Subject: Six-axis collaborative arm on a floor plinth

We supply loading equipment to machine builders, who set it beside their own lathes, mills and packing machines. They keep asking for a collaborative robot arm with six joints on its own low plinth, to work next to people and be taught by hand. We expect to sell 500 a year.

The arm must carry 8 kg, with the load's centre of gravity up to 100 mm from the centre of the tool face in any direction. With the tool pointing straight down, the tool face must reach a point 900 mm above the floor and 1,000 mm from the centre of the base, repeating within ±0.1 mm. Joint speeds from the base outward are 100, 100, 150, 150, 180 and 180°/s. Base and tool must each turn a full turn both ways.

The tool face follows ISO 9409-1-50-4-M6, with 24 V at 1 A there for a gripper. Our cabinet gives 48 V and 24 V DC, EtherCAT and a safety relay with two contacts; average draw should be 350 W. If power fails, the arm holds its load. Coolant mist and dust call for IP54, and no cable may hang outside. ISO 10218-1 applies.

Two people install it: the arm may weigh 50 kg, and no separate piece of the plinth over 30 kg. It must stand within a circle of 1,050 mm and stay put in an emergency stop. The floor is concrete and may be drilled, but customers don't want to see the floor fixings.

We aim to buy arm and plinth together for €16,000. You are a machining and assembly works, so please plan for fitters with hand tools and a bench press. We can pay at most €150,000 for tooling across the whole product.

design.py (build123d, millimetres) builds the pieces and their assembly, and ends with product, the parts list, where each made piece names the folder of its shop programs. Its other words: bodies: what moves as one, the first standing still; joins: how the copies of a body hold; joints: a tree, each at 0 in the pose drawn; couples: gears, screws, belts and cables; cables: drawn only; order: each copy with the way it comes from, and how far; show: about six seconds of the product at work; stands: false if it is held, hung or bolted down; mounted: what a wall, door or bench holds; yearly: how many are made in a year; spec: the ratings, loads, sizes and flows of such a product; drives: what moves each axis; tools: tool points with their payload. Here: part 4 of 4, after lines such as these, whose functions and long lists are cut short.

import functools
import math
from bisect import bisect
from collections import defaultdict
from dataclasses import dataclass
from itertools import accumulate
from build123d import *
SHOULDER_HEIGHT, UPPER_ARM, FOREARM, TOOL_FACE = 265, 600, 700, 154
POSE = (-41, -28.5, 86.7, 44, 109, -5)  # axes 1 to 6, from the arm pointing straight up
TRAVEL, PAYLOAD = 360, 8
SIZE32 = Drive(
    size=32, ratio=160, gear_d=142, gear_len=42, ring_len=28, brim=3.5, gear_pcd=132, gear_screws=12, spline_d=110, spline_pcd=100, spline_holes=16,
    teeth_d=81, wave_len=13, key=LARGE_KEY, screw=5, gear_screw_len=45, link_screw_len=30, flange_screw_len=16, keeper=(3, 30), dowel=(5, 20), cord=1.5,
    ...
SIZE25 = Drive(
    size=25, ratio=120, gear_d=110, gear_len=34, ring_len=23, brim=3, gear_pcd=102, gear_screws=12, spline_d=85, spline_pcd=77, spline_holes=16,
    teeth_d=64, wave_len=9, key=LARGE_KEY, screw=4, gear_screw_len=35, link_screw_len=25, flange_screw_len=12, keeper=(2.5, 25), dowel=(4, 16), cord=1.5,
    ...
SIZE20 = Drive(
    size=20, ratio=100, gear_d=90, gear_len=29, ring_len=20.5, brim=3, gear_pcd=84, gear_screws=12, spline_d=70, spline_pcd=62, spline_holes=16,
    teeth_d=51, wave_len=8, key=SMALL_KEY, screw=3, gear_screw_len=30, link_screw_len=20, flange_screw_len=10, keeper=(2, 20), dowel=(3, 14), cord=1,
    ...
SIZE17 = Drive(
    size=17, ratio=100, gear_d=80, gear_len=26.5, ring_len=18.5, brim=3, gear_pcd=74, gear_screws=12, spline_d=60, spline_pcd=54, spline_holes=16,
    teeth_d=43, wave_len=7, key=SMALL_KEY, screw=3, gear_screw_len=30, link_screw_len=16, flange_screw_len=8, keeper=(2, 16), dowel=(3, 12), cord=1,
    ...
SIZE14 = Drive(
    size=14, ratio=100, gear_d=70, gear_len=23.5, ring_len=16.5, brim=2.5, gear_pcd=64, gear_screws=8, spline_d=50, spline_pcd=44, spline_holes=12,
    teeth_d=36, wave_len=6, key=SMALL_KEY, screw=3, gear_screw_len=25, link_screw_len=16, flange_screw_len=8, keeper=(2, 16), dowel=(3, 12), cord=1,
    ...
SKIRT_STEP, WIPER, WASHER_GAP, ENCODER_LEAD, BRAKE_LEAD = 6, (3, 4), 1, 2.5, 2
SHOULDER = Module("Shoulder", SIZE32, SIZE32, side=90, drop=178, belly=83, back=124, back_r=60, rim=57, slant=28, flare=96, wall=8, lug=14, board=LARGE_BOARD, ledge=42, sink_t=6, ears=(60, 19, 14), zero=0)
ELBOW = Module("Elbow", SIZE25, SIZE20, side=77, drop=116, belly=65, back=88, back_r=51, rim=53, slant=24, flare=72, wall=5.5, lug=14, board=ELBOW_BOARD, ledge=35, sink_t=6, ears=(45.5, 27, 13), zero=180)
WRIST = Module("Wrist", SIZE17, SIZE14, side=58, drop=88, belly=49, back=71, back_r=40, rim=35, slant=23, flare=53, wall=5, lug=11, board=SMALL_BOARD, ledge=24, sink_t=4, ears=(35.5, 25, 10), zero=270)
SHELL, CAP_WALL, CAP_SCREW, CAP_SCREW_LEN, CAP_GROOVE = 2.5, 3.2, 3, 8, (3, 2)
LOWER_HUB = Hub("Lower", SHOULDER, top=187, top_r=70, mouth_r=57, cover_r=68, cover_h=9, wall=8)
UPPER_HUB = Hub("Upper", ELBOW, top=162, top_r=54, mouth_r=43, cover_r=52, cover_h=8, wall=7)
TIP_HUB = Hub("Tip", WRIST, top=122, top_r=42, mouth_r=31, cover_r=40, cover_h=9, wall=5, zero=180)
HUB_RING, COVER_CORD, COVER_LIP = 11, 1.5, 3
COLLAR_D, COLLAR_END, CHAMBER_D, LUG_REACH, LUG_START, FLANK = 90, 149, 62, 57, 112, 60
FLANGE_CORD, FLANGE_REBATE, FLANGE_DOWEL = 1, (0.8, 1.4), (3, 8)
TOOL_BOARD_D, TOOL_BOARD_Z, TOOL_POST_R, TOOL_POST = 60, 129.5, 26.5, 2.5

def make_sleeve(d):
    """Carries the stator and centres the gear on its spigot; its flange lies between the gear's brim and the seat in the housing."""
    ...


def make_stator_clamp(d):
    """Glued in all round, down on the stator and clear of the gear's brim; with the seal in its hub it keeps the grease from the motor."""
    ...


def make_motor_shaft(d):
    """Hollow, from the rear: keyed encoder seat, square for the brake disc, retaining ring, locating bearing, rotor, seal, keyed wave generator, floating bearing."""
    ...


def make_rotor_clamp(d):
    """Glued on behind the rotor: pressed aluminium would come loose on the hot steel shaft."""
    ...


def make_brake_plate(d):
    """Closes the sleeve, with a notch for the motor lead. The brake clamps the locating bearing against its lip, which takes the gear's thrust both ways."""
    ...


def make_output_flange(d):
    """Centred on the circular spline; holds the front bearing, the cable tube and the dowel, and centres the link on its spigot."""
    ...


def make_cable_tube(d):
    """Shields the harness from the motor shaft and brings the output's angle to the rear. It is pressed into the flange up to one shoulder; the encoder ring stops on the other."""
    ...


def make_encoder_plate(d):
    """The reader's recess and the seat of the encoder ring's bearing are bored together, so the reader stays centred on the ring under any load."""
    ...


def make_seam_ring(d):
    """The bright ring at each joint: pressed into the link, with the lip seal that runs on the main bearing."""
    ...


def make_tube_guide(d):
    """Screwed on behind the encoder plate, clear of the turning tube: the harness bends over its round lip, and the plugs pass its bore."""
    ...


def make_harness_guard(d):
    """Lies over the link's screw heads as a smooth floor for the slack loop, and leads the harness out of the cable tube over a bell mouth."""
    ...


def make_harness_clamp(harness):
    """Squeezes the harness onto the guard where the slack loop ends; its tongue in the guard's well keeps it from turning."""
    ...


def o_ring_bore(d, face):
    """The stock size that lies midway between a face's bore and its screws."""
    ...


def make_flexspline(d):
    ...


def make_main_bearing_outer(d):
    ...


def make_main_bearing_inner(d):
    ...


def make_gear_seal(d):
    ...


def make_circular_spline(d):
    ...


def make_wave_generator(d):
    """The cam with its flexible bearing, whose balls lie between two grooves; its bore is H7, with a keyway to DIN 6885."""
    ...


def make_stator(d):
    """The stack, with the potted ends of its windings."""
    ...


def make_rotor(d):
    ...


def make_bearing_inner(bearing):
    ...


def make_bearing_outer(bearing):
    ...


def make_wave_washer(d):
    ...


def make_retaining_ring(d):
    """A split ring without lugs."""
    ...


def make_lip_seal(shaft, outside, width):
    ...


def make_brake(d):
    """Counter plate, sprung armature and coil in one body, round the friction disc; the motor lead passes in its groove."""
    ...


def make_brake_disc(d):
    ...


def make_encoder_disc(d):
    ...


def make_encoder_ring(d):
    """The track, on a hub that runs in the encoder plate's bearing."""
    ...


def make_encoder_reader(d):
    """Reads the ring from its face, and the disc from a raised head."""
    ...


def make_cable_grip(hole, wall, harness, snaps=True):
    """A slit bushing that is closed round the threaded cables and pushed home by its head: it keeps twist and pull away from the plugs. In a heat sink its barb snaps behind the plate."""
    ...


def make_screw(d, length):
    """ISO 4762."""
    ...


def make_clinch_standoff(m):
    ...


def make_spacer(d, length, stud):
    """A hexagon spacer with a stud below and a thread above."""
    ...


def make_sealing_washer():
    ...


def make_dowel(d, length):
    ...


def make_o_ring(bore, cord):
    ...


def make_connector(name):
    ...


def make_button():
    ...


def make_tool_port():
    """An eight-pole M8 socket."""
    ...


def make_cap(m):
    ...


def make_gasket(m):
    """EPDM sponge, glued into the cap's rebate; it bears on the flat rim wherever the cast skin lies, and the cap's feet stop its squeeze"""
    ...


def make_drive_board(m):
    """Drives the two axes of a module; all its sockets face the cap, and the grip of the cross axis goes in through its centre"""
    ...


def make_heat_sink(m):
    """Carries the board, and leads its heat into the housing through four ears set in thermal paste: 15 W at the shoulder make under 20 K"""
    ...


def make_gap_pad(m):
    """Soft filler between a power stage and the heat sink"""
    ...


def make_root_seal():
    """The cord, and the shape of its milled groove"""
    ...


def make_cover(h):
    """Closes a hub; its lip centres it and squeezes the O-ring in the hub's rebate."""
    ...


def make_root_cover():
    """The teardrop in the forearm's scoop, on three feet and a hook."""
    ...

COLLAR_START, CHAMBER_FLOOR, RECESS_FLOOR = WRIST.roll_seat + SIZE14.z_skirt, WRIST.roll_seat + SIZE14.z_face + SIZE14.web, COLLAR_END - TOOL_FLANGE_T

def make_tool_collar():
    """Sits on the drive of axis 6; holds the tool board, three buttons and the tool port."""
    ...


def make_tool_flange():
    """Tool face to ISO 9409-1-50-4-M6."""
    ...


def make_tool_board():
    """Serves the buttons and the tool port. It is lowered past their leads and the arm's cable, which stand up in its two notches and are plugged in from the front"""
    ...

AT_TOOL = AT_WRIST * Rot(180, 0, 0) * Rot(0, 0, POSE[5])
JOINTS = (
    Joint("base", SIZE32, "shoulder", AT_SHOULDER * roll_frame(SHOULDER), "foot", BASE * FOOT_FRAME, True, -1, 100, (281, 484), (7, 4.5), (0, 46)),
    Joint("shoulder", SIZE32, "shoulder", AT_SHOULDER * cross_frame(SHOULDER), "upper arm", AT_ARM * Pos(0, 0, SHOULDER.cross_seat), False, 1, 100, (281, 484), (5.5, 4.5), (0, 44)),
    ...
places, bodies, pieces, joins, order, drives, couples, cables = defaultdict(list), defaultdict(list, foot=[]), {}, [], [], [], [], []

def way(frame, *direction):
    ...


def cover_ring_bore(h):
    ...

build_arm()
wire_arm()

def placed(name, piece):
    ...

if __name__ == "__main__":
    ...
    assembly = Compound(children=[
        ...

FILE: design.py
        *placed("Brim O-ring 14", make_o_ring(o_ring_bore(SIZE14, "brim"), SIZE14.cord)),  # Brim O-ring 14
        *placed("Spline O-ring 14", make_o_ring(o_ring_bore(SIZE14, "spline"), SIZE14.cord)),  # Spline O-ring 14
        *placed("Output flange 14", make_output_flange(SIZE14)),  # Output flange 14
        *placed("Cable tube 14", make_cable_tube(SIZE14)),  # Cable tube 14
        *placed("Brake 14", make_brake(SIZE14)),  # Brake 14
        *placed("Brake disc 14", make_brake_disc(SIZE14)),  # Brake disc 14
        *placed("Encoder disc 14", make_encoder_disc(SIZE14)),  # Encoder disc 14
        *placed("Encoder ring 14", make_encoder_ring(SIZE14)),  # Encoder ring 14
        *placed("Encoder reader 14", make_encoder_reader(SIZE14)),  # Encoder reader 14
        *placed("Encoder plate 14", make_encoder_plate(SIZE14)),  # Encoder plate 14
        *placed("Tube bearing inner 14", make_bearing_inner(SIZE14.tube_bearing)),  # Tube bearing inner 14
        *placed("Tube bearing outer 14", make_bearing_outer(SIZE14.tube_bearing)),  # Tube bearing outer 14
        *placed("Sleeve 17", make_sleeve(SIZE17)),  # Sleeve 17
        *placed("Stator 17", make_stator(SIZE17)),  # Stator 17
        *placed("Stator clamp 17", make_stator_clamp(SIZE17)),  # Stator clamp 17
        *placed("Shaft seal 17", make_lip_seal(SIZE17.shaft_d + 5, *SIZE17.seal)),  # Shaft seal 17
        *placed("Brake plate 17", make_brake_plate(SIZE17)),  # Brake plate 17
        *placed("Pillar 17", make_spacer(*SIZE17.pillar[:2], SIZE17.stud)),  # Pillar 17
        *placed("Motor shaft 17", make_motor_shaft(SIZE17)),  # Motor shaft 17
        *placed("Rotor 17", make_rotor(SIZE17)),  # Rotor 17
        *placed("Rotor clamp 17", make_rotor_clamp(SIZE17)),  # Rotor clamp 17
        *placed("Bearing inner 17", make_bearing_inner(SIZE17.bearing)),  # Bearing inner 17
        *placed("Bearing outer 17", make_bearing_outer(SIZE17.bearing)),  # Bearing outer 17
        *placed("Retaining ring 17", make_retaining_ring(SIZE17)),  # Retaining ring 17
        *placed("Wave washer 17", make_wave_washer(SIZE17)),  # Wave washer 17
        *placed("Flexspline 17", make_flexspline(SIZE17)),  # Flexspline 17
        *placed("Wave generator 17", make_wave_generator(SIZE17)),  # Wave generator 17
        *placed("Circular spline 17", make_circular_spline(SIZE17)),  # Circular spline 17
        *placed("Main bearing outer 17", make_main_bearing_outer(SIZE17)),  # Main bearing outer 17
        *placed("Gear seal 17", make_gear_seal(SIZE17)),  # Gear seal 17
        *placed("Main bearing inner 17", make_main_bearing_inner(SIZE17)),  # Main bearing inner 17
        *placed("Brim O-ring 17", make_o_ring(o_ring_bore(SIZE17, "brim"), SIZE17.cord)),  # Brim O-ring 17
        *placed("Spline O-ring 17", make_o_ring(o_ring_bore(SIZE17, "spline"), SIZE17.cord)),  # Spline O-ring 17
        *placed("Output flange 17", make_output_flange(SIZE17)),  # Output flange 17
        *placed("Cable tube 17", make_cable_tube(SIZE17)),  # Cable tube 17
        *placed("Brake 17", make_brake(SIZE17)),  # Brake 17
        *placed("Brake disc 17", make_brake_disc(SIZE17)),  # Brake disc 17
        *placed("Encoder disc 17", make_encoder_disc(SIZE17)),  # Encoder disc 17
        *placed("Encoder ring 17", make_encoder_ring(SIZE17)),  # Encoder ring 17
        *placed("Encoder reader 17", make_encoder_reader(SIZE17)),  # Encoder reader 17
        *placed("Encoder plate 17", make_encoder_plate(SIZE17)),  # Encoder plate 17
        *placed("Tube bearing inner 17", make_bearing_inner(SIZE17.tube_bearing)),  # Tube bearing inner 17
        *placed("Tube bearing outer 17", make_bearing_outer(SIZE17.tube_bearing)),  # Tube bearing outer 17
        *placed("Wrist drive board", make_drive_board(WRIST)),  # Wrist drive board
        *placed("Tool link connector", make_connector("Tool link connector")),  # Tool link connector
        *placed("Wrist heat sink", make_heat_sink(WRIST)),  # Wrist heat sink
        *placed("Wrist standoff", make_clinch_standoff(WRIST)),  # Wrist standoff
        *placed("Wrist gap pad", make_gap_pad(WRIST)),  # Wrist gap pad
        *placed("Wrist pitch cable grip", make_cable_grip(WRIST.board.grip_holes[0], WRIST.sink_t, JOINTS[4].harness)),  # Wrist pitch cable grip
        *placed("Tool roll cable grip", make_cable_grip(WRIST.board.grip_holes[1], WRIST.sink_t, JOINTS[5].harness)),  # Tool roll cable grip
        *placed("Tool collar", make_tool_collar()),  # Tool collar
        *placed("Tool button", make_button()),  # Tool button
        *placed("Tool port", make_tool_port()),  # Tool port
        *placed("Seam ring 14", make_seam_ring(SIZE14)),  # Seam ring 14
        *placed("Joint seal 14", make_lip_seal(SIZE14.gear_d, SIZE14.gear_d + 2 * WIPER[0], WIPER[1])),  # Joint seal 14
        *placed("Tool standoff", make_spacer(TOOL_POST, TOOL_BOARD_Z - CHAMBER_FLOOR, 4)),  # Tool standoff
        *placed("Tool board", make_tool_board()),  # Tool board
        *placed("Button connector", make_connector("Button connector")),  # Button connector
        *placed("Tool feed connector", make_connector("Tool feed connector")),  # Tool feed connector
        *placed("Port connector", make_connector("Port connector")),  # Port connector
        *placed("Flange O-ring", make_o_ring(CHAMBER_D, FLANGE_CORD)),  # Flange O-ring
        *placed("Tool flange", make_tool_flange()),  # Tool flange
        *placed("Tube guide 22", make_tube_guide(SIZE32)),  # Tube guide 22
        *placed("Tube guide 18", make_tube_guide(SIZE25)),  # Tube guide 18
        *placed("Tube guide 14", make_tube_guide(SIZE20)),  # Tube guide 14
        *placed("Tube guide 10", make_tube_guide(SIZE14)),  # Tube guide 10
        *placed("Harness guard 32", make_harness_guard(SIZE32)),  # Harness guard 32
        *placed("Harness guard 25", make_harness_guard(SIZE25)),  # Harness guard 25
        *placed("Harness guard 20", make_harness_guard(SIZE20)),  # Harness guard 20
        *placed("Harness guard 17", make_harness_guard(SIZE17)),  # Harness guard 17
        *placed("Harness guard 14", make_harness_guard(SIZE14)),  # Harness guard 14
        *placed("Arm harness clamp", make_harness_clamp(JOINTS[1].harness)),  # Arm harness clamp
        *placed("Forearm harness clamp", make_harness_clamp(JOINTS[3].harness)),  # Forearm harness clamp
        *placed("Tool harness clamp", make_harness_clamp(JOINTS[5].harness)),  # Tool harness clamp
        *placed("Shoulder gasket", make_gasket(SHOULDER)),  # Shoulder gasket
        *placed("Shoulder cap", make_cap(SHOULDER)),  # Shoulder cap
        *placed("Cover screw", make_screw(CAP_SCREW, CAP_SCREW_LEN)),  # Cover screw
        *placed("Sealing washer", make_sealing_washer()),  # Sealing washer
        *placed("Elbow gasket", make_gasket(ELBOW)),  # Elbow gasket
        *placed("Elbow cap", make_cap(ELBOW)),  # Elbow cap
        *placed("Wrist gasket", make_gasket(WRIST)),  # Wrist gasket
        *placed("Wrist cap", make_cap(WRIST)),  # Wrist cap
        *placed("Lower cover O-ring", make_o_ring(cover_ring_bore(LOWER_HUB), COVER_CORD)),  # Lower cover O-ring
        *placed("Lower cover", make_cover(LOWER_HUB)),  # Lower cover
        *placed("Upper cover O-ring", make_o_ring(cover_ring_bore(UPPER_HUB), COVER_CORD)),  # Upper cover O-ring
        *placed("Upper cover", make_cover(UPPER_HUB)),  # Upper cover
        *placed("Tip cover O-ring", make_o_ring(cover_ring_bore(TIP_HUB), COVER_CORD)),  # Tip cover O-ring
        *placed("Tip cover", make_cover(TIP_HUB)),  # Tip cover
        *placed("Root seal", make_root_seal()),  # Root seal
        *placed("Root cover", make_root_cover()),  # Root cover
        *placed("Dowel 3x8", make_dowel(3, 8)),  # Dowel 3x8
        *placed("Dowel 3x12", make_dowel(3, 12)),  # Dowel 3x12
        *placed("Dowel 3x14", make_dowel(3, 14)),  # Dowel 3x14
        *placed("Dowel 4x16", make_dowel(4, 16)),  # Dowel 4x16
        *placed("Dowel 5x20", make_dowel(5, 20)),  # Dowel 5x20
        *placed("Dowel 6x20", make_dowel(6, 20)),  # Dowel 6x20
        *placed("Screw M2x5", make_screw(2, 5)),  # Screw M2x5
        *placed("Screw M2x8", make_screw(2, 8)),  # Screw M2x8
        *placed("Screw M2x10", make_screw(2, 10)),  # Screw M2x10
        *placed("Screw M2x12", make_screw(2, 12)),  # Screw M2x12
        *placed("Screw M2x16", make_screw(2, 16)),  # Screw M2x16
        *placed("Screw M2x20", make_screw(2, 20)),  # Screw M2x20
        *placed("Screw M2.5x6", make_screw(2.5, 6)),  # Screw M2.5x6
        *placed("Screw M2.5x10", make_screw(2.5, 10)),  # Screw M2.5x10
        *placed("Screw M2.5x16", make_screw(2.5, 16)),  # Screw M2.5x16
        *placed("Screw M2.5x20", make_screw(2.5, 20)),  # Screw M2.5x20
        *placed("Screw M2.5x25", make_screw(2.5, 25)),  # Screw M2.5x25
        *placed("Screw M3x6", make_screw(3, 6)),  # Screw M3x6
        *placed("Screw M3x8", make_screw(3, 8)),  # Screw M3x8
        *placed("Screw M3x10", make_screw(3, 10)),  # Screw M3x10
        *placed("Screw M3x12", make_screw(3, 12)),  # Screw M3x12
        *placed("Screw M3x16", make_screw(3, 16)),  # Screw M3x16
        *placed("Screw M3x20", make_screw(3, 20)),  # Screw M3x20
        *placed("Screw M3x25", make_screw(3, 25)),  # Screw M3x25
        *placed("Screw M3x30", make_screw(3, 30)),  # Screw M3x30
        *placed("Screw M4x12", make_screw(4, 12)),  # Screw M4x12
        *placed("Screw M4x25", make_screw(4, 25)),  # Screw M4x25
        *placed("Screw M4x35", make_screw(4, 35)),  # Screw M4x35
        *placed("Screw M5x16", make_screw(5, 16)),  # Screw M5x16
        *placed("Screw M5x30", make_screw(5, 30)),  # Screw M5x30
        *placed("Screw M5x45", make_screw(5, 45)),  # Screw M5x45
        *placed("Screw M8x25", make_screw(8, 25)),  # Screw M8x25
    ])

# Supply and signals. The cabinet is left out; its shunt takes the braking energy. The black cable brings three 48 V lines and their return from the base connector,
# through axis 1 to the shoulder board, through axes 2 and 3 to the elbow board, and through axes 4 and 5 to the wrist board; earth reaches the foot through the connector's housing:
#   motor rail: 30 A breaker in the cabinet, three poles of 11 A at the shoulder; on from there behind a 20 A blade fuse on two such poles; from the elbow behind 7.5 A on a pole of 8 A.
#     One axis at peak torque and full speed takes 28 A; the controller shares out 1400 W between the axes
#   logic line, 2 A fuse in the cabinet, always on: 5 V 0.5 A (encoders) and 3.3 V on each drive board; behind a 1 A fuse on the wrist board and through axis 6,
#     24 V 1 A for the tool port, so that positions and the gripper's hold outlast a stop
#   stop line A, 2 A fuse, through the first contact of the cabinet's safety relay: the only supply of the six brake coils and of the gate drivers' 12 V
#   stop line B, 24 V, through the relay's second contact, as the fifth wire of the green cable, in which nothing else is live: on each board it holds on the transistor in the brakes'
#     common return and enables the 12 V regulator. The stop button opens both lines and the motor rail; either line alone closes the brakes and kills the bridges, whatever the controllers do.
#     Each board reads both lines, and the arm doesn't restart unless both fell. The cabinet's hold-to-run release button closes the stop lines alone, to free a person axis by axis
#   EtherCAT: the green cable, along the same way as the black; RS-485 from the wrist board to the tool board, inside the black cable of axis 6
#   each motor: a three-phase bridge with a temperature sensor on its module's board, orange lead; 25 A rms at peak torque on axes 1 and 2, 17 A on 3, 9 A on 4, 7 A on 5, 5 A on 6
#   each brake: a low-side switch with a Zener clamp, in series with stop line A and the transistor of line B, blue lead
#   each encoder reader (motor and output, with the count of turns): the board's controller, grey lead; the three tool buttons (red leads) and the tool port: the tool board
PLINTH_GRAMS = 53000  # worked out from its plates
product = {
    "name": "Han's Robot Elfin E10-L collaborative arm on its plinth",
    "yearly": 500,
    "pieces": pieces,
    "bodies": dict(bodies),
    "joins": joins,
    "joints": [  # the ranges are those of the drives; the controller keeps the arm off its plinth and off itself
        *[{"name": j.name, "type": "hinge", "on": j.link if j.carried else j.housing, "moves": j.housing if j.carried else j.link, "at": tuple((j.fixed * Pos(0, 0, j.drive.z_ring / 2)).position),
           "axis": way(j.fixed, 0, 0, j.sense), "range": [-TRAVEL - angle, TRAVEL - angle]} for j, angle in zip(JOINTS, POSE)],
        *[{"name": f"{j.name} rotor", "type": "hinge", "on": j.housing, "moves": f"{j.name} rotor", "at": tuple((j.fixed * Pos(0, 0, j.drive.z_back)).position), "axis": way(j.fixed, 0, 0, 1)} for j in JOINTS]],
    "couples": couples,
    "drives": drives,
    "tools": [{"on": "Tool flange-1", "at": tuple((AT_TOOL * Pos(0, 0, TOOL_FACE)).position), "payload_kg": PAYLOAD}],
    "cables": cables,
    "order": order,
    "stands": False,
    "mounted": ["Plinth sole-1"],
    "show": [
        {"move": {"base": -25, "shoulder": 38, "elbow": 25, "forearm roll": -44, "wrist pitch": -50}, "seconds": 1.3},
        {"move": {"base": -25, "shoulder": 50, "elbow": 33, "forearm roll": -44, "wrist pitch": -70}, "seconds": 0.6},
        {"move": {"base": 85, "shoulder": 72, "elbow": -38, "forearm roll": -44, "wrist pitch": -21, "tool roll": -90}, "seconds": 1.4},
        {"move": {"base": 85, "shoulder": 80, "elbow": -32, "forearm roll": -44, "wrist pitch": -35, "tool roll": 275}, "seconds": 2.1},
        {"move": {j.name: 0 for j in JOINTS}, "seconds": 1.6}],
    "spec": {"grams": 45000 + PLINTH_GRAMS, "volts": 48, "watts": 350, "ip": 54, "mates": [["Tool flange-1", "PCD 50"]]},
}
